Kick-off for a 300 W hot-swap redundant power supply module.

Server builders want two or more like modules in one power cage, sharing the load, so that a technician can pull a dead one while the server runs. A failed module must not drag down the rest. We plan 20,000 a year.

**Electrical.** Input is 100 to 240 V, 47 to 63 Hz, through a C14 inlet on the front, at 6 A or less. Outputs are 5 V 30 A, 3.3 V 25 A, 12 V 18 A, -5 V 0.5 A, -12 V 0.8 A and 5 V standby 2 A, with 300 W in all, 280 W on the first three and 170 W on the first two. Outputs hold for 10 ms after the mains drops, also with aged parts. Insulation is to IEC 62368-1, with 6.4 mm between mains and output copper.

**The cage is fixed.**
- The bay is 84.5 mm wide and 42 mm high, with a stop for the case 260 mm behind its front edge.
- The socket has 2 x 25 contacts at 2.54 mm and a 66.04 mm slot. It takes a 1.6 mm card whose underside is 5 mm above the module's and whose tip is 9 mm past the stop.
- A locking slot in the left wall runs from 10.5 to 18 mm behind the front edge, 30 to 36 mm above the module's underside.
- Air comes from the rear at up to 35 °C and leaves at the front, at most 20 K warmer.

**Handling.** At rest, the module stands out 20 mm at most, to leave room for cords. Swapping takes no tools: 12 N or less at the thumb, and a pull of 80 N, harmless even with the release forgotten. Mass is under 1.4 kg. The depot must change the fan with the main electronics in place.

**Cost.** 55 US dollars ex works.

We have board assembly, presses, CNC milling and final test in house. Regular suppliers do coil winding, moulding, die casting, extrusion, bar turning, laser cutting, springs, cable sets, die-cut sheet, plating and painting.

The designer's answer:

**What the cage leaves me**

The bay and its stop settle the case: 84 wide, 41.5 high and 260 long, with 0.5 mm of play each way. The card edge is simply the rear of the main board, 65.7 wide for the 66.04 slot, with its tip at 269 mm from the panel.

I expect about 86 W of loss at full load, fan included, so 386 W comes in. With a plain rectifier and capacitor the power factor is around 0.6, and at 100 V that means 386 / (0.6 x 100) = 6.4 A, over the limit. A boost stage that draws a sine-shaped current brings it to about 3.9 A. It also gives a steady 380 V bus, so one transformer suits all mains voltages. With 64 : 3 : 7 turns the bus gives pulses of 17.8 V and 41.6 V, which at 0.31 of the period average 5.5 V and 12.9 V. That leaves something for rectifiers, choke and shunts.

The bus may sag to 300 V before the outputs suffer. A 270 µF capacitor then holds ½ x 270 µF x (380² - 300²) = 7.3 J, or 19 ms. If I take off 20% for tolerance, 20% for age and 9 V for ripple, 4.1 J remain, or 10.6 ms. A 220 µF part ends at about 8.4 ms, so 270 µF it is.

**86 W through a low box**

To carry 86 W at 20 K, the air must flow at 86 / (1.157 x 20) = 3.7 l/s. The front has to hold a C14 inlet with a flange 31 wide, so two 40 mm fans (80 mm) can't sit beside it. One can. A fan at the rear would meet the card edge, which lies only 4 mm above the floor. So a single 40 x 40 x 28 fan sits behind the front panel, right of the inlet, and pulls air from the rear. From a 13.4 CFM type I estimate only 3.2 to 3.4 l/s through the filled case, and the air would warm by up to 22 K. So I take one that turns 30% faster, for 17.4 CFM. It moves 1.3 x 3.2 = 4.2 l/s, but it is louder and draws 7.5 W instead of 3.4 W.

It is also taller than the room inside: 39.5 mm between the sheets. I notch the cover round it, and the frame's top ends 0.1 mm below the cover's outer face. At the rear, 14 slots of 3 mm run down the wall and over its top bend. They open about 1,040 mm², against about 720 mm² between the fan's hub and bore.

The power semiconductors stand on three extruded aluminium sinks. The primary sink and the right output sink stand in one line, behind the right half of the fan. A second output sink, 38 mm to the left, takes the 3.3 V rectifiers. Each sink has a 5 mm web with 1.3 mm fins at 4 mm pitch. The output sinks reach the cover and take four of its screws. The primary sink is tied to the bus return to keep switching noise inside, so it is live. It stops 4 mm below the cover, stays 2.9 mm from the cover's flange, and has insulating film between it and the roof, and between its long lower fins and the wall. A flap on the roof film closes the upper part of the left lane and sends that air toward the primary sink.

Mains parts fill the front and output parts the rear, with an 8 mm strip free of copper between them. The price is that the fan's leads run back over the mains parts to their plug, and need sleeves.

**One thumb, one pull**

A fixed handle needs about 18 mm for a finger and 7 mm for the bar. That is 25 mm, over the limit of 20, so the handle folds across the fan. It turns on two upright pins in slotted posts, which use the fan's two left holes. Those holes lie 1 mm from the module's centreline, so a pull there hardly cocks the module in its bay. Upright pins also mean that gravity doesn't swing it.

Each post is held by an M3 stud through the fan with a nut behind. A long screw from behind is the obvious choice, but the lower one could never be drawn out: its axis is at 5.4 mm, and the board's front edge lies right there, 6 mm behind the fan. The studs leave to the front, and the fan lifts out with the board in place. The nuts are 5 mm across flats; the corners of an ordinary 5.5 mm nut could touch the cover.

For the lock I compare a pivoted catch with pin and coil spring against one leaf of 0.6 mm stainless spring strip. The leaf is hook, spring and push tongue in one stamping with two rivets, and the cost aim decides for it. Its hook stands 1.6 mm out of the left wall, so with the module pushed fully to the right it still engages by 1.1 mm. The rear of the hook is a ramp for going in. The front is a square edge, so a pull doesn't cam it inward.

The leaf is 11.5 mm high, and at that height I'd expect some 16 N at the stop. I cut its waist to 5.5 mm, which I estimate lets go at 6 N and reaches the stop at 8 N. The stress there is 8 N x 36 mm / 0.33 mm³ = 870 MPa, against a tensile strength of about 1,330 MPa for the strip. The edge of the relief will see more, perhaps 1,170 MPa. Full-hard 301 may yield from 965 MPa, so a harder temper or a longer waist has to be settled before release. This is the most highly stressed piece in the module.

**What 20,000 a year asks of the shapes**

Base and cover are 1 mm steel, stamped in progressive dies and nickel plated. An extruded aluminium tube would need every opening milled. Steel of 1.5 mm would add about 0.26 kg to a 0.53 kg case and break the mass limit. The dies ask for one thickness, 0.5 mm bends with reliefs at their ends, and drawn collars where M3 threads go.

The handle is die-cast in zinc, parted in its own plane, with its pin holes drilled afterwards. Its posts are turned from free-cutting steel, then cross-drilled and slit. The thumb tab is moulded in PC-ABS and open underneath, so it needs no slides. Both liners are die-cut 0.5 mm polycarbonate. The sinks are sawn from bar, drilled and tapped.

Fan, guard, inlet, lamp, standoffs, screws and semiconductors are catalogue parts; transformers and chokes are wound to order. Two control cards stand upright on the main board. The four trimmers on the output side's card are reached through holes in the left wall, with the case closed.

**Putting it together**

1. Clinch the standoffs, rivet in the leaf, snap in inlet and lamp, and screw down the earth lead.
2. Lower the fan in and fix it with guard and two screws. Push in the pinned handle with its studs, and fit the nuts.
3. Screw the thumb tab to its tongue and lay in the liner.
4. Lower in the soldered board, fix it with five screws and connect the wires.
5. Stick the roof liner into the cover, and close the case with ten countersunk screws.

**Check against the brief**

- Bay, stop and socket: met. The case is 84 x 41.5 x 260, and the card sits at 5 mm with its tip 9 mm past the stop.
- Locking slot: met. The hook's front edge is at 11 mm, and it engages by 1.1 mm at worst.
- 20 mm in front: met with the handle folded, where only friction keeps it. The thumb tab then reaches furthest, at 16.6 mm. Swung out by 20°, as drawn, the handle reaches about 23 mm, so it still needs a detent.
- Mass under 1.4 kg: met at about 1.2 kg.
- C14 inlet: met. Input of 6 A: about 3.9 A expected; to be tested.
- Output ratings and isolation of a failed module: to be tested. Isolating MOSFETs on the main rails, not drawn here, are meant to do the latter. Isolation of the standby and negative rails has yet to be worked out.
- Load sharing: to be tested. The supervisor card has share lines for 5 V and 3.3 V; a way to share 12 V is still to be found.
- 10 ms hold: not shown yet. The 10.6 ms with an aged capacitor rests on an estimated loss and an exact 380 V; the bus tolerance must be added, and the hold tested.
- 6.4 mm insulation: 8 mm on the board, and 9.6 mm by way of the main transformer's core; the whole module is to be tested.
- 20 K air rise: 86 / (1.157 x 4.2) = 18 K on paper with the faster fan, or about 19 K as it moves warm, thinner air. That is too close for an estimated flow; to be tested.
- 80 N pull: about 25 MPa in the handle's bar and 8 MPa in each stud, against yield at some 200 MPa for die-cast zinc and 240 for mild steel, so both hold. The fan's frame and the panel, which pass the pull on, are to be tested. With the release forgotten, I estimate 350 MPa in the hook and 610 at its corners; to be tested.
- Thumb force: 6 to 8 N estimated; to be tested.
- Swap without tools: met.
- Fan change: met. Cover, two nuts and two screws come off, and the board stays. But in a dead module the bulk capacitor could go on holding 380 V, right beside the live sink. So a bleed resistor of 100 kΩ is wired across it, and stands in front of it, where the air carries its 1.4 W of heat away from the capacitor. It brings the capacitor below 60 V in 1.2 x 270 µF x 100 kΩ x ln(380 / 60) = 60 s with 20% for tolerance, and the depot must wait that long and measure before reaching in.
- Cost of 55 US dollars: not costed, so suppliers' prices and our own work must be added up before release. The one-piece latch, the stamped case and the card edge on the main board serve it.

design.py (build123d, millimetres) builds the pieces and their assembly, and ends with product, the parts list, where each made piece names the folder of its shop programs. Its other words: bodies: what moves as one, the first standing still; joins: how the copies of a body hold; joints: a tree, each at 0 in the pose drawn; holds_by: the pair that keeps a setting, or hand, or load; flexible: thin and springy; stops: copies that meet at the end of a range; cables: drawn only; order: each copy with the way it comes from, and how far; show: about six seconds of the product at work; set: formed after fitting; part_of: the larger machine; limbs: a latch, tab or flap that bends as part of its piece; yearly: how many are made in a year; spec: the ratings, loads, sizes and flows of such a product; tools: tool points with their payload. Part 1 of 2:

FILE: design.py
"""300 W hot-swap redundant power module. The handle end is the front, at y = 0."""
import math

from build123d import *


# Case
WIDTH, LENGTH, HEIGHT = 84, 260, 41.5
T, R = 1, 0.5  # sheet, and inside radius of its bends
B = R + T  # from an outside face to where its bend begins
SIDE, UNDER = WIDTH / 2, HEIGHT - T  # a wall's outside, the cover's underside
FLAT = SIDE - B  # half the flat of the floor
RELIEF, GAP, FIT = 1, 0.3, 0.1  # beside a bend, between sheets that pass each other, and between cover and walls
COVER_FLAT = FLAT - T - FIT
SINK_D, SINK_HOLE, COLLAR_H = 5.5, 4.1, 1  # countersinks and tapped collars, M3
FLANGES = {-1: [(47, 114), (232, LENGTH)], 1: [(115, 171), (232, LENGTH)]}  # cover flanges along each wall
FLANGE_Z, SIDE_SCREW_Z = 31.5, 35.5
SIDE_SCREWS = [(-1, 105), (-1, 241), (1, 162), (1, 241)]  # wall, y
EAR_Y, EAR_Z = 11, 28.5  # the panel's ear round the right corner
LIP_X, LIP_Y, LIP_SCREW = (-26, -6.5), 9, (-12.5, 4.5)  # the panel's lip under the cover
LUG_X, LUG_W, LUG_SCREW = 32, 8, (36.5, 41.5)  # the right wall's lug under the cover
TRIM_D, TRIMMERS = 4.5, [(y, z) for y in (199, 227) for z in (24.5, 33.5)]
GAUGE_D, GAUGE_AT = 2.5, [(4, 32), (256.5, 21)]
VENTS, VENT_W, VENT_PITCH, VENT_Y, VENT_Z, REAR_Z = 14, 3, 5.2, 258.3, 18, 14

# Front panel
FAN_S, FAN_T, FAN_P, FAN_AT = 40, 28, 32, (15, 21.4)  # 40 mm fan, holes on a 32 square
FAN_FLANGE, FAN_BORE, FAN_HUB, FAN_HOLE, FAN_BLADES = 4, 38, 23, 3.5, 5
OPENING, CLEAR_M3, FAN_SCREW_D = 36.5, 3.4, 4.2
POSTS = [(FAN_AT[0] - FAN_P / 2, FAN_AT[1] + s * FAN_P / 2) for s in (-1, 1)]
FAN_SCREWS = [(x + FAN_P, z) for x, z in POSTS]
WIRE, EYE_R, RINGS = 1.5, 3, (15.5, 8.5)  # finger guard
INLET_AT, INLET_CUT, INLET_BACK = (-24.8, 13.5), (27.5, 20), 24  # IEC 60320 C14, snap-in
INLET_PINS = {"L": (-7, -2), "N": (7, -2), "E": (0, 2)}  # seen from outside with earth on top, live is on the left
LAMP_AT, LAMP_HOLE, BEZEL_L = (-11, 32), 6.4, 4.3

# Handle
POST_D, POST_L, POST_EDGE, POST_THREAD = 6.5, 12.5, 0.5, 6
STUD_L, STUD_IN, NUT_AF, NUT_H = 40, 5, 5, 3  # a stud from each post through the fan, with its nut behind
PIN_D, PIN_L, PIN_IN, SLOT_W, PLAY = 2, 6, 3, 2.2, 0.1
SLOT_L = 2 * PIN_IN + 2 * PLAY
PIVOT = (POSTS[0][0], PIN_IN - WIRE - POST_L, FAN_AT[1])
REACH, LEG_W, BAR_W, HANDLE_T, SHOULDER, TONGUE = 28, 6, 7, 5.4, 4.1, 2
SWUNG, FOLDED, OUT = 20, -8.2, 94.4  # degrees from the panel: as it stands, and at its stops

# Latch
LEAF_T, LEAF_R, LEAF_Y, LEAF_Z = 0.6, 2.4, (7.5, 44), (27.5, 39)
RIVET_D, RIVET_HEAD, RIVETS = 2.5, 4, [(32.5, 35.3), (40, 35.3)]
HOOK_Y, HOOK_Z, HOOK_L, HOOK_CREST, HOOK_ANGLE = (11, 16), 35.2, 2.3, 0.6, 50
SLOT_Y, SLOT_Z = (HOOK_Y[0] - 1, HOOK_Y[1] + 1), 29.6  # the opening round it
WINDOW_Y, WINDOW_Z = (10.2, 19), (30.8, 37)
ARM_Y, TONGUE_X, TONGUE_END = (LEAF_Y[0], 20.5), (-36.9, -30.4), -11  # the leaf's arm
FLEX_Y, LEAF_SET = 30, 1.5  # the root of the waist that bends, and its degrees of preload
WAIST_Y, WAIST_Z, WAIST_R = 26, 33, 2.5  # a round relief between the arm's bend and the root: where it begins to rise, and its floor
NOTCH_Z, PRESSED = 37.8, 8.1  # degrees until the tongue meets the notch's end; the hook is then 0.5 under the wall's face
TAB_AT = (sum(TONGUE_X) / 2, -7.2)  # the thumb tab's screw
TAB_W, TAB_H, TAB_WALL, TAB_BACK, TAB_NOSE, TAB_GROOVES = 10, 9, 1.5, 4, 9.5, 6
TAB_FOOT, HEEL_GAP = TAB_WALL - TAB_H, 1.1

# Boards
BOARD_T, BOARD_Z, BOARD_W, BOARD_Y = 1.6, 5, 79, (35, 261)
TOP = BOARD_Z + BOARD_T
EDGE_W, EDGE_END, EDGE_RELIEF, PITCH = 65.7, 269, 2, 2.54  # card edge for a 2 x 25 socket, slot 66.04; its bevel is not drawn
BOARD_SCREWS = [(-34.5, 254), (34.5, 254)]  # 6 from edge and bend, to clinch the standoffs
BOARD_SCREWS += [(-34.5, 39), (26, 39), (34.5, 137.5)]
STANDOFF_D, EARTH_AT = 4.2, (-11, 28)
LINER_T, LINER_R, LINER_Y, LINER_Z, LINER_HOLE = 0.5, 0.6, (32, 251), FLANGE_Z - 0.5, 4.8  # shut in under the cover's flanges
LINER_WALL_Y = (LEAF_Y[1] + 1, LINER_Y[1])
ROOF_X, ROOF_Y = 39, (47, 175)  # self-adhesive sheet under the cover, over the mains parts
BAFFLE_X, BAFFLE_Y, BAFFLE_Z = (-ROOF_X, -21), 140.5, 20  # its flap turns the air of the left lane toward the primary sink
MAINS_PADS, FAN_PLUG = {"L": (-26, 38), "N": (-6.5, 38)}, (6.5, 254.5)
DRIVE_L, SUPERVISOR_L, CARD_H, CARD_ROW = 44, 64, 32.5, 4  # control cards
DRIVE_CARD, SUPERVISOR_CARD, LAMP_PADS = (-18, 117), (-33, 216), (29, 8)
DRIVE_PINS = "RTN PGND G1 VS PGND CS PGND G2 PGND VAUX FB ON"  # their headers, from front to rear
SUPERVISOR_PINS = "ON_K FB_K VSB S5 MAG GND GND ALARM V33 O33 V12 O12 V5 O5 PG PSON SHARE33 SHARE5"

# Heat sinks: a web with long fins down its back, and a head of fins over the semiconductors
WEB, SINK_H, FIN_T, FIN_PITCH = 5, UNDER - TOP, 1.3, 4
BACK_FINS, BACK_REACH, HEAD_FINS, HEAD_REACH = 4, 10.5, 3, 8.5
FIN_Z = [SINK_H - k * FIN_PITCH for k in reversed(range(BACK_FINS + HEAD_FINS))]  # their upper faces
OUTPUT_SINKS, OUTPUT_L, OUTPUT_FEET, OUTPUT_TOPS = [(28.5, 216), (-9.5, 216)], 66, (-15, 15), (-23, 25)
OUTPUT_SEATS = [-27 + 12 * k for k in range(5)]  # the left sink uses the first two
PRIMARY_SINK, PRIMARY_L, PRIMARY_FEET, PRIMARY_SEATS = (28.5, 90), 80, (-36, 36), (-20, 2, 16, 32)
PRIMARY_FINS = FIN_Z[:-1]  # it is live, on the bus's return: 2.9 from the cover's flange, and behind the liners from roof and wall
SEAT_Z, SINK_THREAD = FIN_Z[2] + (FIN_PITCH - FIN_T) / 2, 7.5  # the seats' holes run out between two fins
TO220_TAB, TO220_LEAD, TO220_Z = 2.7, 3.1, SEAT_Z - 12.5  # TO-220F: its tab, its leads from its back, its underside
BRIDGE_T, BRIDGE_LEAD, BRIDGE_Z = 3.5, 2.3, SEAT_Z - 14  # GBU, likewise

# Leads of the large bought parts, in the order of their pins, and their holes
LEAD_L, SHOULDER_L, FORMED = BOARD_T + 1.2, 2.7, 7.6  # leads at bus voltage are formed forward below their shoulders, for 3 of creepage
TO220 = [(k * PITCH, -TO220_LEAD) for k in (-1, 0, 1)], 1.1
TO220_2 = TO220[0][::2], 1.1
TO220_BUS = [(-PITCH, -TO220_LEAD), (0, -FORMED), (PITCH, -TO220_LEAD)], 1.1
TO220_2_BUS = [(-PITCH, -FORMED), (PITCH, -FORMED)], 1.1
BRIDGE = [(2 * PITCH * (k - 1.5), -3.8) for k in range(4)], 1.4
BULK = [(5, 0), (-5, 0)], 2
BLEED = [(-3.5, 0), (3.5, 0)], 1
MAIN_COIL = [(2 * PITCH * (k - 2.5), -17) for k in (0, 1, 2, 4)] + [(2 * PITCH * (k - 2.5), 17) for k in range(6)], 1.5  # each row of pads lies 4.8 from its core
STANDBY_COIL = [(x, -8) for x in (6, 2, -2, -6)] + [(4, 8), (-4, 8)], 0.9
LINE_CHOKE = [(x, y) for y in (6.5, -6.5) for x in (-5, 5)], 1.2
BOOST_CHOKE = [(4.5, -6.5), (4.5, 8)], 1.4
OUTPUT_CHOKE = [(x, y) for y in (-7, 0, 7) for x in (6, -6)], 2.2
LOW_CHOKE = [(4.5, -6), (4.5, 6)], 2.4
MAG_AMP = [(0, -4), (0, 4)], 2.2
DRIVE_HEADER, SUPERVISOR_HEADER = (([(PITCH * (k - (n - 1) / 2), 0) for k in range(n)], 1) for n in (len(DRIVE_PINS.split()), len(SUPERVISOR_PINS.split())))


def seat(sink, along):
    """Where a semiconductor stands against a sink's left face: x, y and turn."""
    return sink[0] - WEB / 2, sink[1] + along, -90


FITTED = {  # reference on the main board: place and leads
    **{ref: (seat(PRIMARY_SINK, y), leads) for ref, y, leads in zip(("D1", "Q1", "D2", "Q2"), PRIMARY_SEATS, (BRIDGE, TO220_BUS, TO220_2_BUS, TO220_BUS))},
    **{ref: (seat(OUTPUT_SINKS[0], y), TO220_2 if ref == "SW1" else TO220) for ref, y in zip(("D10", "D11", "D12", "SW1", "Q3"), OUTPUT_SEATS)},
    **{ref: (seat(OUTPUT_SINKS[1], y), TO220) for ref, y in zip(("D14", "D15"), OUTPUT_SEATS)},
    "L1": ((-21.5, 82, 90), LINE_CHOKE), "L2": ((8.5, 84, 0), BOOST_CHOKE), "C5": ((0, 118, 0), BULK), "R1": ((-7.5, 95, 0), BLEED),
    "T1": ((16, 159, 0), MAIN_COIL), "T2": ((-10.5, 160, 0), STANDBY_COIL),
    "L3": ((10.5, 198, 0), OUTPUT_CHOKE), "L4": ((-24.5, 215.5, 0), LOW_CHOKE), "L5": ((-24, 188, 0), MAG_AMP),
    **{ref: ((x - BOARD_T - PITCH / 2, y, 90), pins) for ref, (x, y), pins in (("J2", DRIVE_CARD, DRIVE_HEADER), ("J3", SUPERVISOR_CARD, SUPERVISOR_HEADER))},
}
SINK_FEET = [(x, y + along) for (x, y), feet in [(PRIMARY_SINK, PRIMARY_FEET), *[(at, OUTPUT_FEET) for at in OUTPUT_SINKS]] for along in feet]
SINK_TOPS = [(x, y + along) for x, y in OUTPUT_SINKS for along in OUTPUT_TOPS]
UP = (Align.CENTER, Align.CENTER, Align.MIN)


# Outlines of the flat faces: (u, v), or (u, v, corner radius)
def span(u, v, r=0):
    """A rectangle between two pairs of limits, with its two last corners rounded."""
    return [(u[0], v[0]), (u[1], v[0]), (u[1], v[1], r), (u[0], v[1], r)]


def mirrored(points):
    """A right half and its mirror image."""
    return points + [(-u, *rest) for u, *rest in reversed(points)]


def wall_outline(side):
    """A wall in y, z: it carries the cover, and rises flush with it along the flanges."""
    (a, b), (c, _) = FLANGES[side]
    points = [(0, B + RELIEF, R), (B + RELIEF, B + RELIEF, R), (B + RELIEF, B), (LENGTH, B), (LENGTH, HEIGHT, R), (c, HEIGHT, R), (c, UNDER),
              (b, UNDER), (b, HEIGHT, R), (a, HEIGHT, R), (a, UNDER)]
    if side < 0:
        return points + [(0, UNDER, R)]
    (a, b), root = LUG_Y, UNDER - B
    return points + [(b + RELIEF, UNDER, R), (b + RELIEF, root - RELIEF), (b, root - RELIEF), (b, root), (a, root), (a, root - RELIEF), (a - RELIEF, root - RELIEF),
                     (a - RELIEF, UNDER, R), (EAR_Y + GAP, UNDER, R), (EAR_Y + GAP, EAR_Z - GAP, R), (0, EAR_Z - GAP, R)]


def cover_edge(side):
    """One long edge of the cover's top in x, y, from front to rear."""
    (a, b), (c, _) = FLANGES[side]
    root, rear = COVER_FLAT, LENGTH - B
    lead_in = lambda y: [(SIDE, y - RELIEF, R), (root - RELIEF, y - RELIEF), (root - RELIEF, y), (root, y)]
    points = lead_in(a) + [(root, b), (root - RELIEF, b), (root - RELIEF, b + RELIEF), (SIDE, b + RELIEF, R)] + lead_in(c)
    return [(side * x, *rest) for x, *rest in points + [(root, rear - RELIEF), (REAR_X, rear - RELIEF), (REAR_X, rear)]]


def flange_outline(a, b):
    """A side flange of the cover in y, z; the rear ones run on past their bend."""
    root = HEIGHT - B
    end = [(b, root)] if b < LENGTH else [(b - B - RELIEF, root), (b - B - RELIEF, root - R), (b, root - R, R)]
    return [(a, root), *end, (b, FLANGE_Z, 1), (a, FLANGE_Z, 1)]


def card_outline(length):
    return mirrored([(length / 2, 0, 1), (length / 2, CARD_H, 1)])


def sink_outline(fins):
    """A sink's section in x, z."""
    fin = lambda z, reach: [(WEB / 2, z - FIN_T, 1), (reach, z - FIN_T, 0.6), (reach, z, 0.6), (WEB / 2, z, 1)]
    back = [point for z in fins[:BACK_FINS] for point in fin(z, BACK_REACH)]
    head = [point for z in fins[BACK_FINS:] for point in fin(z, HEAD_REACH)][:-1]
    return [(-WEB / 2, 0, 0.4), (WEB / 2, 0, 0.4), *back, *mirrored(head)]


LUG_Y = (LUG_SCREW[1] - LUG_W / 2, LUG_SCREW[1] + LUG_W / 2)
PANEL_X, REAR_X = SIDE - T - GAP, COVER_FLAT - RELIEF
BAY_X, BAY_Y = (FAN_AT[0] - FAN_S / 2 - GAP, FAN_AT[0] + FAN_S / 2 + GAP), T + FAN_T + 0.5
LIP_Z, ARM_X, ARM_Z = UNDER - B, T - SIDE + LEAF_T + LEAF_R, LEAF_Z[1] - LEAF_T - LEAF_R  # where bends begin
FLOOR = mirrored([(FLAT - RELIEF, B), (FLAT - RELIEF, B + RELIEF), (FLAT, B + RELIEF), (FLAT, LENGTH)])
PANEL = [(FLAT - RELIEF, B), (FLAT - RELIEF, B + RELIEF), (PANEL_X, B + RELIEF, R), (PANEL_X, EAR_Z - RELIEF, R), (FLAT - RELIEF, EAR_Z - RELIEF), (FLAT - RELIEF, EAR_Z),
         (FLAT, EAR_Z), (FLAT, HEIGHT), (BAY_X[0] + GAP, HEIGHT, 1), (BAY_X[0] + GAP, LIP_Z - 1.5, 0.7), (LIP_X[1], LIP_Z - 1.5, 0.7), (LIP_X[1], LIP_Z),
         (LIP_X[0], LIP_Z), (LIP_X[0], LIP_Z - 2.5, 0.7), (LIP_X[0] - 1.5, LIP_Z - 2.5, 0.7), (LIP_X[0] - 1.5, NOTCH_Z, R), (TONGUE_X[0] - 0.7, NOTCH_Z, R),
         (TONGUE_X[0] - 0.7, UNDER - T, R), (-PANEL_X, UNDER - T, R), (-PANEL_X, B + RELIEF, R), (RELIEF - FLAT, B + RELIEF), (RELIEF - FLAT, B)]
LIP = span(LIP_X, (B, LIP_Y), 1)
EAR = [(B, EAR_Z), (EAR_Y, EAR_Z, R), (EAR_Y, HEIGHT, R), (B, HEIGHT)]
LUG = [(FLAT, LUG_Y[0]), (FLAT, LUG_Y[1]), (LUG_X, LUG_Y[1], 1), (LUG_X, LUG_Y[0], 1)]
COVER = [(-SIDE, 0, 1.5), (BAY_X[0], 0, 1.5), (BAY_X[0], BAY_Y, R), (BAY_X[1], BAY_Y, R), (BAY_X[1], T + GAP, 1), (PANEL_X, T + GAP, R),
         (PANEL_X, EAR_Y + GAP, R), (SIDE, EAR_Y + GAP, R), *cover_edge(1), *reversed(cover_edge(-1))]
REAR = span((-REAR_X, REAR_X), (HEIGHT - B, REAR_Z), 2.5)
LEAF = [(LEAF_Y[0], LEAF_Z[0], 1), (LEAF_Y[1], LEAF_Z[0], 1), (LEAF_Y[1], LEAF_Z[1], 1), (FLEX_Y + 1, LEAF_Z[1], 2),
        (WAIST_Y, WAIST_Z, WAIST_R), (ARM_Y[1], WAIST_Z, WAIST_R), (ARM_Y[1], ARM_Z), (ARM_Y[0], ARM_Z)]
HOOK_SLOT = span(SLOT_Y, (HOOK_Z, SLOT_Z), 0.5)
HOOK = [(HOOK_Y[0], 0), (HOOK_Y[0], -HOOK_L), (HOOK_Y[0] + HOOK_CREST, -HOOK_L), (HOOK_Y[1], 0)]  # along y, and down its slope
ARM = [(ARM_X, ARM_Y[1]), (ARM_X, ARM_Y[0]), (TONGUE_X[0], ARM_Y[0], 0.6), (TONGUE_X[0], TONGUE_END, 2.5), (TONGUE_X[1], TONGUE_END, 1), (TONGUE_X[1], ARM_Y[0], 3), (TONGUE_X[0] + 2, ARM_Y[1], 2)]
ROOF = [(-ROOF_X, ROOF_Y[0], 2), (ROOF_X, ROOF_Y[0], 2), (ROOF_X, ROOF_Y[1], 2), (BAFFLE_X[1] + 2, ROOF_Y[1], 2), (BAFFLE_X[1] + 2, BAFFLE_Y - 2, 0.8),
        (BAFFLE_X[1], BAFFLE_Y - 2, 0.8), (BAFFLE_X[1], BAFFLE_Y), (BAFFLE_X[0], BAFFLE_Y)]
BAFFLE_ROOT = UNDER - LINER_T - LINER_R
BAFFLE = span(BAFFLE_X, (BAFFLE_ROOT, BAFFLE_Z), 2)
BOARD = mirrored([(BOARD_W / 2, BOARD_Y[0], 1), (BOARD_W / 2, BOARD_Y[1], 1), (EDGE_W / 2 + EDGE_RELIEF, BOARD_Y[1], 0.5),
                  (EDGE_W / 2 + EDGE_RELIEF, BOARD_Y[1] - 1.5, 0.9), (EDGE_W / 2, BOARD_Y[1] - 1.5, 0.9), (EDGE_W / 2, EDGE_END, 1.5)])


def outline(points):
    """The face inside an outline, with its corners rounded."""
    with BuildSketch() as face:
        turning = sum(a[0] * b[1] - a[1] * b[0] for a, b in zip(points, points[1:] + points[:1]))
        Polygon(*[p[:2] for p in (points if turning > 0 else points[::-1])], align=None)
        for u, v, r in (p for p in points if p[2:] and p[2]):
            fillet(face.vertices().sort_by_distance((u, v, 0))[0], r)
    return face.sketch


def front(y):
    """A sketch plane in x, z that extrudes forward."""
    return Plane.XZ.offset(-y)


def flat(plane, points, thickness=T):
    """A flat face of a sheet."""
    with BuildPart() as sheet:
        with BuildSketch(plane):
            add(outline(points))
        extrude(amount=thickness)
    return sheet.part


def bend(start, end, a, b, t=T, r=R, angle=90):
    """A bend about the line from start to end, which turns from direction a toward b."""
    axis = Axis(start, Vector(a).cross(Vector(b)))
    with BuildPart() as corner:
        with BuildSketch(Plane((Vector(start) + Vector(end)) / 2, x_dir=a, z_dir=b)):
            with Locations((r + t / 2, 0)):
                Rectangle(t, (Vector(end) - Vector(start)).length)
        revolve(axis=axis, revolution_arc=angle)
    return corner.part


def on_wall(side, y, z, depth=0):
    """A place on a wall, facing out."""
    return Location((side * (SIDE - depth), y, z), (0, 90 * side, 0))


def collar():
    """An M3 collar under a sheet whose upper face is z = 0."""
    with BuildPart() as boss:
        with BuildSketch():
            Circle((3 + T) / 2)
        extrude(amount=-T - COLLAR_H)
    return boss.part


X, Y, Z = Vector(1, 0, 0), Vector(0, 1, 0), Vector(0, 0, 1)

def make_base():
    with BuildPart() as base:
        add(flat(Plane.XY, FLOOR))
        for side in (-1, 1):
            add(bend((side * FLAT, B + RELIEF, B), (side * FLAT, LENGTH, B), -Z, side * X))
            add(flat(Plane.YZ.offset(side * (SIDE - T / 2) - T / 2), wall_outline(side)))
        add(bend((RELIEF - FLAT, B, B), (FLAT - RELIEF, B, B), -Z, -Y))
        add(flat(front(T), PANEL))
        add(bend((LIP_X[0], B, LIP_Z), (LIP_X[1], B, LIP_Z), -Y, Z))
        add(flat(Plane.XY.offset(UNDER - T), LIP))
        add(bend((FLAT, B, EAR_Z), (FLAT, B, HEIGHT), -Y, X))
        add(flat(Plane.YZ.offset(SIDE - T), EAR))
        add(bend((FLAT, LUG_Y[0], LIP_Z), (FLAT, LUG_Y[1], LIP_Z), X, Z))
        add(flat(Plane.XY.offset(UNDER - T), LUG))
        with BuildSketch(front(T)):
            with Locations(FAN_AT):
                RegularPolygon(OPENING / 2, 8, major_radius=False, rotation=22.5)
            with Locations(INLET_AT):
                RectangleRounded(*INLET_CUT, 2)
            for places, d in ((POSTS, CLEAR_M3), (FAN_SCREWS, FAN_SCREW_D + GAP), ([LAMP_AT], LAMP_HOLE)):
                with Locations(places):
                    Circle(d / 2)
        extrude(amount=T, mode=Mode.SUBTRACT)
        with BuildSketch(Plane.YZ.offset(-SIDE)):
            add(outline([(*p[:2], R) for p in span(WINDOW_Y, WINDOW_Z)]))
            for places, d in ((TRIMMERS, TRIM_D), (GAUGE_AT, GAUGE_D)):
                with Locations(places):
                    Circle(d / 2)
        extrude(amount=T, mode=Mode.SUBTRACT)
        with Locations(*BOARD_SCREWS, EARTH_AT):
            Cylinder(STANDOFF_D / 2, T, align=UP, mode=Mode.SUBTRACT)
        with Locations([on_wall(side, y, SIDE_SCREW_Z) for side, y in SIDE_SCREWS]):
            CounterSinkHole(SINK_HOLE / 2, SINK_D / 2, T, 90)
        with Locations([on_wall(-1, y, z) for y, z in RIVETS]):
            CounterSinkHole(RIVET_D / 2 + 0.05, RIVET_HEAD / 2, T, 90)
        with Locations((*LIP_SCREW, UNDER), (*LUG_SCREW, UNDER)):
            add(collar())
            Hole(1.5, T + COLLAR_H)
    return base.part

def make_cover():
    root, rear = COVER_FLAT, LENGTH - B
    with BuildPart() as cover:
        add(flat(Plane.XY.offset(UNDER), COVER))
        for side in (-1, 1):
            for a, b in FLANGES[side]:
                add(bend((side * root, a, HEIGHT - B), (side * root, min(b, rear - RELIEF), HEIGHT - B), Z, side * X))
                add(flat(Plane.YZ.offset(side * (root + R + T / 2) - T / 2), flange_outline(a, b)))
        add(bend((-REAR_X, rear, HEIGHT - B), (REAR_X, rear, HEIGHT - B), Z, Y))
        add(flat(front(LENGTH), REAR))
        with BuildSketch(Plane.XY.offset(VENT_Z)):  # the vents run over the bend and down the rear wall
            with Locations((0, LENGTH)), GridLocations(VENT_PITCH, 0, VENTS, 1):
                SlotCenterToCenter(2 * (LENGTH - VENT_Y), VENT_W, rotation=90)
        extrude(amount=HEIGHT - VENT_Z, mode=Mode.SUBTRACT)
        with BuildSketch(front(LENGTH)):
            with Locations((0, VENT_Z)), GridLocations(VENT_PITCH, 0, VENTS, 1):
                Circle(VENT_W / 2)
        extrude(amount=T, mode=Mode.SUBTRACT)
        with Locations([(x, y, HEIGHT) for x, y in (LIP_SCREW, LUG_SCREW, *SINK_TOPS)]):
            CounterSinkHole(SINK_HOLE / 2, SINK_D / 2, T, 90)
        with Locations([on_wall(side, y, SIDE_SCREW_Z, T + FIT) for side, y in SIDE_SCREWS]):
            add(collar())
            Hole(1.5, T + COLLAR_H)
    return cover.part


def make_latch_leaf():
    """As fitted; free, it is set toward the wall."""
    wall = T - SIDE
    knee = Location((wall - LEAF_R, 0, HOOK_Z), (0, HOOK_ANGLE, 0))
    with BuildPart() as leaf:
        add(flat(Plane.YZ.offset(wall), LEAF, LEAF_T))
        add(flat(Plane.YZ.offset(wall), HOOK_SLOT, LEAF_T), mode=Mode.SUBTRACT)
        add(bend((wall - LEAF_R, HOOK_Y[0], HOOK_Z), (wall - LEAF_R, HOOK_Y[1], HOOK_Z), X, -Z, LEAF_T, LEAF_R, HOOK_ANGLE))
        with Locations(knee):  # the hook stands edge-on to a pull: a ramp going in, a square edge coming out
            add(flat(Plane.YZ.offset(LEAF_R), HOOK, LEAF_T))
        add(bend((ARM_X, ARM_Y[0], ARM_Z), (ARM_X, ARM_Y[1], ARM_Z), -X, Z, LEAF_T, LEAF_R))
        add(flat(Plane.XY.offset(LEAF_Z[1] - LEAF_T), ARM, LEAF_T))
        with Locations((*TAB_AT, LEAF_Z[1])):
            Hole(1.6, LEAF_T)
        with Locations([on_wall(-1, y, z, T) for y, z in RIVETS]):
            Hole(RIVET_D / 2 + 0.05, LEAF_T)
    return leaf.part


def tab_plan(inset):
    """The thumb tab from above, about its screw; the inset one is open at the back."""
    half, nose = TAB_W / 2 - inset, TAB_NOSE - inset
    with BuildSketch() as plan:
        with BuildLine():
            Polyline((-half, -2), (-half, TAB_BACK + inset), (half, TAB_BACK + inset), (half, -nose))
            RadiusArc((half, -nose), (-half, -2), 9 - inset)
        make_face()
        fillet(plan.vertices().sort_by(Axis.Y)[0], 2.5 - inset)
        fillet(plan.vertices().sort_by_distance((-half, -2, 0))[0], 3 - inset)
        fillet(plan.vertices().group_by(Axis.Y)[-1], 1)
    return plan.sketch


def tab_body(inset, height):
    with BuildPart() as body:
        with BuildSketch(Plane.XY.offset(TAB_FOOT)):
            add(tab_plan(inset))
        extrude(amount=height)
        draft(body.faces().filter_by(Axis.Z, reverse=True), Plane.XY.offset(TAB_FOOT), 1)
    return body.part


def make_thumb_tab():
    """A cap that lies on the leaf's tongue at z = 0."""
    thumb = tab_plan(0).edges().filter_by(GeomType.CIRCLE).sort_by(SortBy.LENGTH)[-1]
    with BuildPart() as tab:
        add(tab_body(0, TAB_H))
        fillet(tab.edges().group_by(Axis.Z)[-1], 0.5)
        with Locations([thumb @ ((k + 0.5) / TAB_GROOVES) + Z * TAB_FOOT for k in range(TAB_GROOVES)]):
            Cone(0.3, 0.5, TAB_H, align=UP, mode=Mode.SUBTRACT)
        with Locations((0.8 - TAB_W / 2, 0, TAB_FOOT)):  # a heel that meets the panel under a knock from above
            Box(1.2, -TAB_AT[1] - HEEL_GAP, 3, align=(Align.CENTER, Align.MIN, Align.MIN))
        add(tab_body(TAB_WALL - 0.1, -TAB_FOOT), mode=Mode.SUBTRACT)  # hollow underneath
        with Locations((0, 0, TAB_WALL)):
            CounterSinkHole(1.6, SINK_D / 2, TAB_WALL, 90)
    return tab.part


def make_handle():
    """The pins' axis is y, and the legs point along x."""
    outer, inner = FAN_P / 2 + LEG_W / 2, FAN_P / 2 - LEG_W / 2
    with BuildPart() as handle:
        with BuildSketch():
            add(outline([(SHOULDER, -outer), (REACH, -outer, 7.5), (REACH, outer, 7.5), (SHOULDER, outer), (SHOULDER, inner), (REACH - BAR_W, inner, 2), (REACH - BAR_W, -inner, 2), (SHOULDER, -inner)]))
        extrude(amount=HANDLE_T / 2, both=True)
        fillet([e for e in handle.edges() if abs(e.center().Z) > 1 and e.center().X > SHOULDER + 1], (LEG_W - TONGUE) / 2 - 0.1)
        with BuildSketch(front(FAN_P / 2), front(-FAN_P / 2)):  # the tongues; their square heels are the stop
            add(outline([(-PIN_IN, -HANDLE_T / 2, 2.6), (SHOULDER, -HANDLE_T / 2), (SHOULDER, HANDLE_T / 2), (-PIN_IN, HANDLE_T / 2)]))
            Circle((PIN_D + PLAY) / 2, mode=Mode.SUBTRACT)
        extrude(amount=TONGUE / 2, both=True)
    return handle.part


def make_handle_post():
    with BuildPart() as post:
        Cylinder(POST_D / 2, POST_L, align=UP)
        chamfer(post.edges().group_by(Axis.Z)[-1], POST_EDGE)
        with Locations((0, 0, POST_L - SLOT_L)):
            Box(2 * POST_D, SLOT_W, SLOT_L, align=UP, mode=Mode.SUBTRACT)
        with Locations((0, 0, POST_L - PIN_IN)):
            Cylinder(PIN_D / 2, 2 * POST_D, rotation=(90, 0, 0), mode=Mode.SUBTRACT)
        Cylinder(1.5, POST_THREAD, align=UP, mode=Mode.SUBTRACT)  # M3
        Cylinder(1.25, POST_THREAD + 0.8, align=UP, mode=Mode.SUBTRACT)
    return post.part


def make_liner():
    half, low = SIDE - T - LINER_T - LINER_R, T + LINER_T + LINER_R
    with BuildPart() as liner:
        add(flat(Plane.XY.offset(T), span((-half, half), LINER_Y), LINER_T))
        for side in (-1, 1):
            add(bend((side * half, LINER_WALL_Y[0], low), (side * half, LINER_WALL_Y[1], low), -Z, side * X, LINER_T, LINER_R))
            add(flat(Plane.YZ.offset(side * (SIDE - T - LINER_T / 2) - LINER_T / 2), span(LINER_WALL_Y, (low, LINER_Z), 2), LINER_T))
        with Locations([(x, y, T + LINER_T) for x, y in BOARD_SCREWS if y < LINER_Y[1]]):
            Hole(LINER_HOLE / 2, LINER_T)
        with Locations([on_wall(-1, y, z, T) for y, z in TRIMMERS if z < LINER_Z]):
            Hole(LINER_HOLE / 2, LINER_T)
    return liner.part


def make_roof_liner():
    with BuildPart() as roof:
        add(flat(Plane.XY.offset(UNDER - LINER_T), ROOF, LINER_T))
        add(bend((BAFFLE_X[0], BAFFLE_Y, BAFFLE_ROOT), (BAFFLE_X[1], BAFFLE_Y, BAFFLE_ROOT), Z, Y, LINER_T, LINER_R))
        add(flat(front(BAFFLE_Y + LINER_R + LINER_T), BAFFLE, LINER_T))
    return roof.part


def sink(fins, length, seats, feet, tops):
    with BuildPart() as bar:
        add(flat(front(length / 2), sink_outline(fins), length))
        with Locations([Location((-WEB / 2, y, SEAT_Z), (0, -90, 0)) for y in seats]):
            Hole(1.5, WEB + 2)
        with Locations([Location((0, y, 0), (180, 0, 0)) for y in feet] + [Location((0, y, SINK_H)) for y in tops]):
            Hole(1.5, SINK_THREAD)
            Hole(1.25, SINK_THREAD + 1.5)
        for y in tops:  # room for the screw's head, so that it clamps the cover
            with Locations((0, y, SINK_H)):
                CounterSinkHole(1.5, SINK_HOLE / 2, 1, 90)
    return bar.part


def make_output_sink():
    return sink(FIN_Z, OUTPUT_L, OUTPUT_SEATS, OUTPUT_FEET, OUTPUT_TOPS)


def make_primary_sink():
    return sink(PRIMARY_FINS, PRIMARY_L, PRIMARY_SEATS, PRIMARY_FEET, ())


def on_board(ref, z=TOP):
    x, y, turn = FITTED[ref][0]
    return Location((x, y, z), (0, 0, turn))


def on_card(at):
    """A control card stands on the main board with its parts to the left."""
    return Plane((*at, TOP), x_dir=-Y, z_dir=-X).location


def make_main_board():
    with BuildPart() as board:
        with BuildSketch():
            add(outline(BOARD))
            with Locations(BOARD_SCREWS + SINK_FEET):
                Circle(1.6, mode=Mode.SUBTRACT)
            with Locations(*MAINS_PADS.values()):
                Circle(0.8, mode=Mode.SUBTRACT)
            for ref, (_, (leads, hole)) in FITTED.items():
                with Locations(on_board(ref, 0)), Locations(leads):
                    Circle(hole / 2, mode=Mode.SUBTRACT)
        extrude(amount=BOARD_T)
    return board.part


def control_card(length, header):
    with BuildPart() as card:
        with BuildSketch():
            add(outline(card_outline(length)))
            with Locations((0, CARD_ROW)), Locations(header[0]):
                Circle(header[1] / 2, mode=Mode.SUBTRACT)
        extrude(amount=BOARD_T)
    return card.part


def make_drive_card():
    return control_card(DRIVE_L, DRIVE_HEADER)


def make_supervisor_card():
    return control_card(SUPERVISOR_L, SUPERVISOR_HEADER)


# Bought parts
def make_fan_frame():
    with BuildPart() as frame:
        with BuildSketch(Plane.XY, Plane.XY.offset(FAN_T - FAN_FLANGE)):
            RectangleRounded(FAN_S, FAN_S, 2.5)
        extrude(amount=FAN_FLANGE)
        with BuildSketch():
            RegularPolygon(FAN_S / 2, 8, major_radius=False, rotation=22.5)
            with GridLocations(FAN_P, FAN_P, 2, 2):
                Circle(3.2)
        extrude(amount=FAN_T)
        chamfer(frame.faces().sort_by(Axis.Z)[0].edges(), 0.4)
        with BuildSketch():
            Circle(FAN_BORE / 2)
            with GridLocations(FAN_P, FAN_P, 2, 2):
                Circle(FAN_HOLE / 2)
        extrude(amount=FAN_T, mode=Mode.SUBTRACT)
        with BuildSketch():  # the motor's base on its struts
            Circle(FAN_HUB / 2)
            with PolarLocations(FAN_BORE / 4 + 0.3, 4, 45):
                Rectangle(FAN_BORE / 2, 2)
        extrude(amount=3)
        Cylinder(4, FAN_T / 2, align=UP)
    return frame.part


def make_fan_rotor():
    low, high = 3.5, FAN_T - 1
    with BuildPart() as blade:
        for r, lean in ((FAN_HUB / 2 - 3, 62), (FAN_BORE / 2, 42)):
            with BuildSketch(Plane((r, 0, high - 9), z_dir=X, x_dir=Y)):
                Rectangle(15 / math.sin(math.radians(lean)), 1, rotation=lean)
        loft()
        Cylinder(FAN_BORE / 2 - 0.5, FAN_T, align=UP, mode=Mode.INTERSECT)
    with BuildPart() as rotor:
        with Locations((0, 0, low)):
            Cylinder(FAN_HUB / 2, high - low, align=UP)
        fillet(rotor.edges().group_by(Axis.Z)[-1], 1)
        with PolarLocations(0, FAN_BLADES):
            add(blade.part)
        Cylinder(4.1, FAN_T / 2 + 0.1, align=UP, mode=Mode.SUBTRACT)
    return rotor.part


def make_finger_guard():
    end = FAN_P / 2 - EYE_R * math.cos(math.pi / 4)
    with BuildPart() as guard:
        with Locations((0, 0, WIRE / 2)), GridLocations(FAN_P, FAN_P, 2, 2):
            Torus(EYE_R, WIRE / 2)
        for side in (-1, 1):
            with BuildLine(Plane.XY.offset(WIRE / 2)) as spoke:
                FilletPolyline((side * end, end), (side * 0.5, 0), (side * end, -end), radius=2.5)
            with BuildSketch(Plane(spoke.wire() @ 0, z_dir=spoke.wire() % 0)):
                Circle(WIRE / 2 - 0.1)
            sweep(path=spoke.wire())
        with Locations((0, 0, WIRE + 0.3)):
            for r in RINGS:
                Torus(r, WIRE / 2 - 0.1)
    return guard.part


def make_inlet():
    """IEC 60320 C14; the flange's back is z = 0."""
    (w, h), floor = INLET_CUT, -14
    with BuildPart() as inlet:
        with BuildSketch():
            RectangleRounded(31, 24, 2)
        extrude(amount=3)
        fillet(inlet.edges().group_by(Axis.Z)[-1], 0.6)
        with BuildSketch():
            RectangleRounded(w - 0.4, h - 0.4, 2.3)
        extrude(amount=-16)
        with BuildSketch(Plane.XY.offset(3)):
            add(outline(mirrored([(12.2, -8.2, 3), (12.2, 3.3, 1), (7.3, 8.2, 1)])))
        extrude(amount=floor - 3, mode=Mode.SUBTRACT)
        for name, (x, y) in INLET_PINS.items():
            with Locations((x, y, floor)):
                Box(2, 4, 15 if name == "E" else 12, align=UP)  # earth makes first
            with Locations((x, y, -INLET_BACK)):
                Box(0.8, 6.3, 8, align=UP)
        with BuildSketch(Plane.YZ):  # snaps on the long sides, where the panel is stiff
            for side in (-1, 1):
                add(outline([(side * (h / 2 - 0.5), -T - 0.05), (side * (h / 2 + 1), -T - 0.05), (side * (h / 2 - 0.5), -T - 7)]))
        extrude(amount=4, both=True)
    return inlet.part


def turned(*profile):
    """A round part from its (r, z) profile."""
    with BuildPart() as part:
        with BuildSketch(Plane.XZ):
            add(outline(list(profile)))
        revolve(axis=Axis.Z)
    return part.part


def make_lamp_bezel():
    r = LAMP_HOLE / 2 - 0.05
    return turned((2.5, 1.2), (3.4, 1.2), (4, 0.5), (4, 0), (r, 0), (r, -T - 0.05), (r + 0.35, -T - 0.05), (r - 0.2, -BEZEL_L), (2.5, -BEZEL_L))

def make_lamp():
    with BuildPart() as lamp:
        add(turned((0, 0), (2.9, 0), (2.9, 1), (2.5, 1), (2.5, 8.6, 2.45), (0, 8.6)))
        with Locations((0, 0, -4)), GridLocations(PITCH, 0, 2, 1):
            Box(0.5, 0.5, 4, align=UP)
    return lamp.part


def screw(head, d, length):
    """A cross-recessed screw from the (r, z) profile of its head, listed from the top down."""
    top = head[0][1]
    with BuildPart() as part:
        add(turned((0, top), *head, (d / 2, 0.35 - length), (d / 2 - 0.35, -length), (0, -length)))
        with BuildSketch(Plane.XZ, Plane.YZ):
            Polygon((-1.6, top), (-0.4, top - 1.6), (0.4, top - 1.6), (1.6, top), align=None)
        extrude(amount=0.35, both=True, mode=Mode.SUBTRACT)
    return part.part


def countersunk_screw(length, d=3):
    depth = min(0.9, (SINK_D - d) / 2)  # the head is undercut for thin sheet
    return screw([(SINK_D / 2, 0), (SINK_D / 2 - depth, -depth), *([(d / 2, -depth)] if d == 3 else [])], d, length)


def washer_screw(length):
    """M3 pan head with its captive spring washer and plain washer, 1.3 together."""
    return screw([(2.8, 3.7, 1.2), (2.8, 1.3), (2.4, 1.3), (2.4, 1.2), (2.9, 1.2), (2.9, 0.6), (2.4, 0.6), (2.4, 0.5), (3, 0.5), (3, 0), (1.5, 0)], 3, length - 1.3)


def make_foot_screw():
    return screw([(2.8, 2.4, 1.3), (2.8, 0), (1.5, 0)], 3, 8)


def make_tab_nut():
    with BuildPart() as nut:
        Box(5.5, 5.5, 1.8, align=UP)
        Hole(1.5)
    return nut.part


def make_post_stud():
    return turned((0, 0), (1.15, 0), (1.5, -0.35), (1.5, 0.35 - STUD_L), (1.15, -STUD_L), (0, -STUD_L))


def make_post_nut():
    """M3 of the small series, on its captive toothed washer; both pass under the cover."""
    with BuildPart() as nut:
        with BuildSketch():
            RegularPolygon(NUT_AF / 2, 6, major_radius=False)
        extrude(amount=NUT_H)
        Cylinder(2.9, 0.6, align=UP)
        Hole(1.5)
    return nut.part


def make_leaf_rivet():
    r, grip = RIVET_D / 2, T + LEAF_T
    return turned((0, 0), (RIVET_HEAD / 2, 0), (r, r - RIVET_HEAD / 2), (r, -grip), (RIVET_HEAD / 2, -grip), (RIVET_HEAD / 2, -grip - 0.9, 0.5), (0, -grip - 0.9))


def make_pivot_pin():
    """Three ridges at its outer end bite into the post; they are drawn as a cone"""
    r, end = PIN_D / 2, PIN_L / 2
    return turned((0, -end), (r - 0.2, -end), (r, 0.2 - end), (r, SLOT_W / 2), (r + 0.04, end - 0.2), (r - 0.2, end), (0, end))


def make_standoff():
    return turned((1.5, 0), (STANDOFF_D / 2, 0), (STANDOFF_D / 2, BOARD_Z), (1.5, BOARD_Z))


def make_earth_lug():
    with BuildPart() as lug:
        with BuildSketch():
            Circle(2.85)
            Rectangle(5, 2.8, align=(Align.MIN, Align.CENTER))
            Circle(1.6, mode=Mode.SUBTRACT)
        extrude(amount=0.75)
        with BuildSketch(Plane.YZ.offset(4.2)):
            with Locations((0, 1.6)):
                Circle(1.65)
                Circle(0.9, mode=Mode.SUBTRACT)
        extrude(amount=4.8)
    return lug.part


def leads(pattern, top=1):
    """A part's leads, from under the board up to its body."""
    places, hole = pattern
    with BuildPart() as pins:
        with Locations([(x, y, -LEAD_L) for x, y in places]):
            Cylinder(hole / 2 - 0.1, LEAD_L + top, align=UP)
    return pins.part


def formed_leads(pattern, back, top):
    """Flat leads that leave a package's underside `back` from its back, and cross over to their holes below their shoulders."""
    with BuildPart() as pins:
        add(leads(pattern))
        for x, y in pattern[0]:
            path = [(-back, top), (-back, top - SHOULDER_L), (y, 0.8)]
            add(flat(Plane.YZ.offset(x - 0.4), [(u - 0.3, v) for u, v in path] + [(u + 0.3, v) for u, v in reversed(path)], 0.8))
    return pins.part

def power_device(pattern=TO220):
    """A fully insulated TO-220; its back is y = 0."""
    top, step = SEAT_Z + 3.3, SEAT_Z - 3.5
    with BuildPart() as device:
        with BuildSketch(Plane.YZ):
            add(outline([(0, TO220_Z), (0, top), (-TO220_TAB, top), (-TO220_TAB, step), (-4.7, step), (-4.7, TO220_Z)]))
        extrude(amount=5.1, both=True)
        add(formed_leads(pattern, TO220_LEAD, TO220_Z))
        with Locations(Location((0, 0, SEAT_Z), (90, 0, 0))):
            Hole(1.6)
    return device.part


def make_bridge():
    with BuildPart() as bridge:
        add(flat(Plane.XZ, mirrored([(11, BRIDGE_Z), (11, SEAT_Z + 3.8, 2)]), BRIDGE_T))
        add(formed_leads(BRIDGE, BRIDGE_LEAD, BRIDGE_Z))
        with Locations(Location((0, 0, SEAT_Z), (90, 0, 0))):
            Hole(1.7)
    return bridge.part


def make_bulk_capacitor():
    with BuildPart() as can:
        Cylinder(15, 25, align=UP)
        fillet(can.edges().filter_by(GeomType.CIRCLE), 1)
        add(leads(BULK))
    return can.part


def make_bleed_resistor():
    """An axial resistor on end, clear of the board; its upper lead comes down beside it."""
    (x, _), (far, _) = BLEED[0]
    with BuildPart() as resistor:
        with Locations((x, 0, 3)):
            Cylinder(2.5, 15, align=UP)
        add(leads(BLEED, 20))
        with Locations((0, 0, 19.2)):
            Box(far - x, 0.6, 0.6, align=UP)
    return resistor.part


def choke(d, width, pattern):
    """A wound ring core that stands on a plate, with its axis along x."""
    with BuildPart() as coil:
        with BuildSketch(Plane.XY.offset(d / 2 + 0.5)):
            with Locations((0, d / 3)):
                RectangleRounded(width - 1, d / 3, d / 8)
        revolve(axis=Axis((0, 0, d / 2 + 0.5), X))
        Box(width, 2 * max(abs(y) for _, y in pattern[0]) + 4, 1.5, align=UP)
        add(leads(pattern))
    return coil.part


def transformer(width, core, height, pattern):
    """A taped ferrite core round its upright winding, raised off the board on a bobbin with two rows of pins."""
    row = abs(pattern[0][0][1])
    with BuildPart() as coil:
        Box(width, 2 * row + 3, 2, align=UP)
        with Locations((0, 0, 2)):
            Box(width, core, height, align=UP)
        with Locations((0, 0, 2 + 0.15 * height)):
            Cylinder(width * 0.42, height * 0.7, align=UP)
        add(leads(pattern))
    return coil.part


def card_header(pattern):
    """A right-angle pin header: down into the main board, and along -y through the card."""
    with BuildPart() as header:
        Box(len(pattern[0]) * PITCH, PITCH, PITCH, align=UP)
        add(leads(pattern, CARD_ROW))
        with Locations([Location((x, 0.5, CARD_ROW), (90, 0, 0)) for x, _ in pattern[0]]):
            Cylinder(0.42, 0.5 + PITCH / 2 + LEAD_L, align=UP)
    return header.part


def on_panel(x, z, y=0):
    """A place on the front panel, facing forward."""
    return Location((x, y, z), (90, 0, 0))


def on_seat(ref):
    """The screw that holds a semiconductor to its sink."""
    return on_board(ref) * Location((0, -BRIDGE_T if ref == "D1" else -TO220_TAB, SEAT_Z), (90, 0, 0))


ON_SINKS = [ref for ref in FITTED if ref[0] in "DQS"]
FAN_SCREW_Y = EYE_R - SINK_D / 2 - WIRE / 2 * (1 + math.sqrt(2))  # its cone lies in the guard's eye

if __name__ == "__main__":
    post, pin, standoff, output_sink = make_handle_post(), make_pivot_pin(), make_standoff(), make_output_sink()
    case_screw, top_screw, fan_screw = countersunk_screw(4), countersunk_screw(6), countersunk_screw(12, FAN_SCREW_D)
    board_screw, device_screw, stud, nut = washer_screw(6), washer_screw(8), make_post_stud(), make_post_nut()
    foot_screw, rivet, device, mosfet = make_foot_screw(), make_leaf_rivet(), power_device(), power_device(TO220_BUS)
    fan = Location((FAN_AT[0], T, FAN_AT[1]), (-90, 0, 0))
    assembly = Compound(children=[
        Location() * make_base(),  # Base-1
        Location() * make_cover(),  # Cover-1
        Location() * make_liner(),  # Liner-1
        Location() * make_roof_liner(),  # Roof liner-1
        Location() * make_latch_leaf(),  # Latch leaf-1
        *[on_wall(-1, y, z) * rivet for y, z in RIVETS],  # Leaf rivet
        Location((*TAB_AT, LEAF_Z[1])) * make_thumb_tab(),  # Thumb tab-1
        Location((*TAB_AT, LEAF_Z[1] + TAB_WALL)) * case_screw,  # Tab screw-1
        Location((*TAB_AT, LEAF_Z[1] - LEAF_T), (180, 0, 0)) * make_tab_nut(),  # Tab nut-1
        Location(PIVOT, (0, 0, -SWUNG)) * Rot(90, 0, 0) * make_handle(),  # Handle-1
        *[on_panel(x, z, -WIRE) * post for x, z in POSTS],  # Handle post
        *[Location((x, PIVOT[1], z), (flip, 0, 0)) * pin for (x, z), flip in zip(POSTS, (180, 0))],  # Pivot pin
        *[on_panel(x, z, -WIRE - STUD_IN) * stud for x, z in POSTS],  # Post stud
        *[Location((x, T + FAN_T, z), (-90, 0, 0)) * nut for x, z in POSTS],  # Post nut
        fan * make_fan_frame(),  # Fan frame-1
        fan * make_fan_rotor(),  # Fan rotor-1
        on_panel(*FAN_AT) * make_finger_guard(),  # Finger guard-1
        *[on_panel(x, z, FAN_SCREW_Y) * fan_screw for x, z in FAN_SCREWS],  # Fan screw
        on_panel(*INLET_AT) * Rot(0, 0, 180) * make_inlet(),  # Inlet-1
        on_panel(*LAMP_AT) * make_lamp_bezel(),  # Lamp bezel-1
        on_panel(*LAMP_AT, BEZEL_L + 1) * make_lamp(),  # Lamp-1
        *[Location((x, y, 0)) * standoff for x, y in [*BOARD_SCREWS, EARTH_AT]],  # Standoff
        *[Location((x, y, TOP)) * board_screw for x, y in BOARD_SCREWS],  # Board screw
        Location((*EARTH_AT, BOARD_Z), (0, 0, 180)) * make_earth_lug(),  # Earth lug-1
        Location((*EARTH_AT, BOARD_Z + 0.75)) * board_screw,  # Earth screw-1
        Location((0, 0, BOARD_Z)) * make_main_board(),  # Main board-1
        on_card(DRIVE_CARD) * make_drive_card(),  # Drive card-1
        on_card(SUPERVISOR_CARD) * make_supervisor_card(),  # Supervisor card-1
        on_board("J2") * card_header(DRIVE_HEADER),  # Card header-1
        on_board("J3") * card_header(SUPERVISOR_HEADER),  # Long card header-1
        Location((*PRIMARY_SINK, TOP)) * make_primary_sink(),  # Primary sink-1
        *[Location((x, y, TOP)) * output_sink for x, y in OUTPUT_SINKS],  # Output sink
        *[on_seat(ref) * device_screw for ref in ON_SINKS],  # Device screw
        *[Location((x, y, BOARD_Z), (180, 0, 0)) * foot_screw for x, y in SINK_FEET],  # Foot screw
        on_board("D1") * make_bridge(),  # Bridge rectifier-1
        on_board("Q1") * mosfet,  # Boost switch-1
        on_board("D2") * power_device(TO220_2_BUS),  # Boost diode-1
        on_board("Q2") * mosfet,  # Main switch-1
        on_board("D10") * device,  # High rail rectifier-1
        *[on_board(ref) * device for ref in ("D11", "D12", "D14", "D15")],  # Low rail rectifier
        on_board("SW1") * power_device(TO220_2),  # Sink thermostat-1
        on_board("Q3") * device,  # Negative regulator-1
        on_board("L1") * choke(22, 13, LINE_CHOKE),  # Line choke-1
        on_board("L2") * choke(30, 16, BOOST_CHOKE),  # Boost choke-1
        on_board("L3") * choke(31, 17, OUTPUT_CHOKE),  # Output choke-1
        on_board("L4") * choke(24, 12, LOW_CHOKE),  # Low rail choke-1
        on_board("L5") * choke(15, 8, MAG_AMP),  # Saturable choke-1
        on_board("T1") * transformer(32, 22, 30, MAIN_COIL),  # Main transformer-1
        on_board("T2") * transformer(19, 5, 16, STANDBY_COIL),  # Standby transformer-1
        on_board("C5") * make_bulk_capacitor(),  # Bulk capacitor-1
        on_board("R1") * make_bleed_resistor(),  # Bleed resistor-1
        *[Location((x, y, HEIGHT)) * top_screw for x, y in SINK_TOPS],  # Top screw
        *[place * case_screw for place in [Location((*LIP_SCREW, HEIGHT)), Location((*LUG_SCREW, HEIGHT)), *[on_wall(side, y, SIDE_SCREW_Z) for side, y in SIDE_SCREWS]]],  # Case screw
    ])


def copies(name, count, first=1):
    return [f"{name}-{k}" for k in range(first, first + count)]


def bought_screw(name, finish, start, end, d=3, pitch=0.5):
    return {"bought": name, "material": "steel", "finish": finish, "threads": [{"male": True, "d": d, "pitch": pitch, "from": [0, 0, -start], "to": [0, 0, -end]}]}


def part(name, finish, grams, material="epoxy"):
    return {"bought": name, "material": material, "finish": finish, "grams": grams}


def wire(d, colour, *through):
    return {"d": d, "finish": f"{colour} plastic", "through": [["frame", list(at), list(way)] for at, way in through]}


def screwed_on(devices, first):
    """Semiconductors go on their sink with thermal paste, and a screw each."""
    return [{"put": names, "from": [-1, 0, 0], "travel": 15} for names in (devices, copies("Device screw", len(devices), first))]


def inlet_tab(pin):
    return INLET_AT[0] - INLET_PINS[pin][0], INLET_BACK, INLET_AT[1] - INLET_PINS[pin][1]


FAN = "axial fan 40 x 40 x 28 with locked-rotor output, 12 V, 7.5 W, 17.4 CFM, 237 Pa"
PRIMARY_DEVICES = ["Bridge rectifier-1", "Boost switch-1", "Boost diode-1", "Main switch-1"]
RIGHT_DEVICES = ["High rail rectifier-1", "Low rail rectifier-1", "Low rail rectifier-2", "Sink thermostat-1", "Negative regulator-1"]
LEFT_DEVICES = ["Low rail rectifier-3", "Low rail rectifier-4"]
HEAVY = [f"{name}-1" for name in ("Line choke", "Boost choke", "Output choke", "Low rail choke", "Saturable choke", "Main transformer", "Standby transformer", "Bulk capacitor")]
LAMP_END = (SUPERVISOR_CARD[0] - BOARD_T, SUPERVISOR_CARD[1] - LAMP_PADS[0], TOP + LAMP_PADS[1])

product = {
    "name": "300 W hot-swap redundant power module",
    "yearly": 20000,
    "part_of": "server power cage",
    "pieces": {
        "Base": {"folder": "base", "material": "steel DC01", "finish": "nickel"},
        "Cover": {"folder": "cover", "material": "steel DC01", "finish": "nickel"},
        "Liner": {"folder": "liner", "material": "PC V0", "finish": "black plastic", "flexible": True},
        "Roof liner": {"folder": "roof_liner", "material": "PC V0", "finish": "black plastic", "flexible": True},
        "Latch leaf": {"folder": "latch_leaf", "material": "stainless spring steel 301", "finish": "stainless steel"},
        "Thumb tab": {"folder": "thumb_tab", "material": "PC-ABS V0", "finish": "#7a1c26 plastic"},
        "Handle": {"folder": "handle", "material": "zinc", "finish": "chrome"},
        "Handle post": {"folder": "handle_post", "material": "free-cutting steel 11SMnPb30", "finish": "chrome"},
        "Primary sink": {"folder": "primary_sink", "material": "aluminium 6063-T6", "finish": "aluminium"},
        "Output sink": {"folder": "output_sink", "material": "aluminium 6063-T6", "finish": "aluminium"},
        "Main board": {"folder": "main_board", "material": "FR4", "finish": "green"},
        "Drive card": {"folder": "drive_card", "material": "FR4", "finish": "green"},
        "Supervisor card": {"folder": "supervisor_card", "material": "FR4", "finish": "green"},
        "Fan frame": part(FAN, "black plastic", 30, "pbt, glass-filled"),
        "Fan rotor": part(FAN, "black plastic", 20, "pbt, glass-filled"),
        "Finger guard": part("wire finger guard for a 40 mm fan", "chrome", 4, "steel"),
        "Inlet": part("IEC appliance inlet C14, 10 A, snaps on the long sides, 1 mm panel", "black plastic", 11, "pa6"),
        "Lamp": {"bought": "LED 5", "finish": "clear"},
        "Lamp bezel": part("snap-in panel clip for a 5 mm LED", "black plastic", 0.2, "pa6"),
        "Earth lug": part("bare crimp ring terminal M3, 0.5-1.5 mm2", "tin", 0.4, "copper, tinned"),
        "Standoff": {"bought": "STANDOFF M3x5"},
        "Pivot pin": part("half-length taper grooved pin DIN 1472 2 x 6", "nickel", 0.15, "steel"),
        "Leaf rivet": {**part("countersunk rivet 2.5 x 4, head 4 across", "nickel", 0.2, "steel"), "set": True},
        "Tab nut": {**part("square nut DIN 562 M3", "zinc steel", 0.3, "steel"), "threads": [{"male": False, "d": 3, "pitch": 0.5, "from": [0, 0, 0], "to": [0, 0, 1.8]}]},
        "Tab screw": bought_screw("countersunk screw M3 x 4, cross recess, undercut head, locking patch", "blackened steel", 0.9, 4),
        "Top screw": bought_screw("countersunk screw M3 x 6, cross recess, undercut head, locking patch", "nickel", 0.9, 6),
        "Case screw": bought_screw("countersunk screw M3 x 4, cross recess, undercut head, locking patch", "nickel", 0.9, 4),
        "Fan screw": bought_screw("self-tapping countersunk fan screw 4.2 x 12", "nickel", 1, 12, FAN_SCREW_D, -1.4),
        "Post stud": {"bought": "ROD M3x40"},  # set in its post with thread locker
        "Post nut": {**part("small hexagon nut M3, 5 across flats, with captive toothed washer", "zinc steel", 0.3, "steel"), "threads": [{"male": False, "d": 3, "pitch": 0.5, "from": [0, 0, 0], "to": [0, 0, NUT_H]}]},
        "Board screw": bought_screw("pan head screw M3 x 6 with captive washers", "nickel", 0, 4.7),
        "Earth screw": bought_screw("pan head screw M3 x 6 with captive toothed washer", "nickel", 0, 4.7),
        "Device screw": bought_screw("pan head screw M3 x 8 with captive washers", "nickel", 0, 6.7),
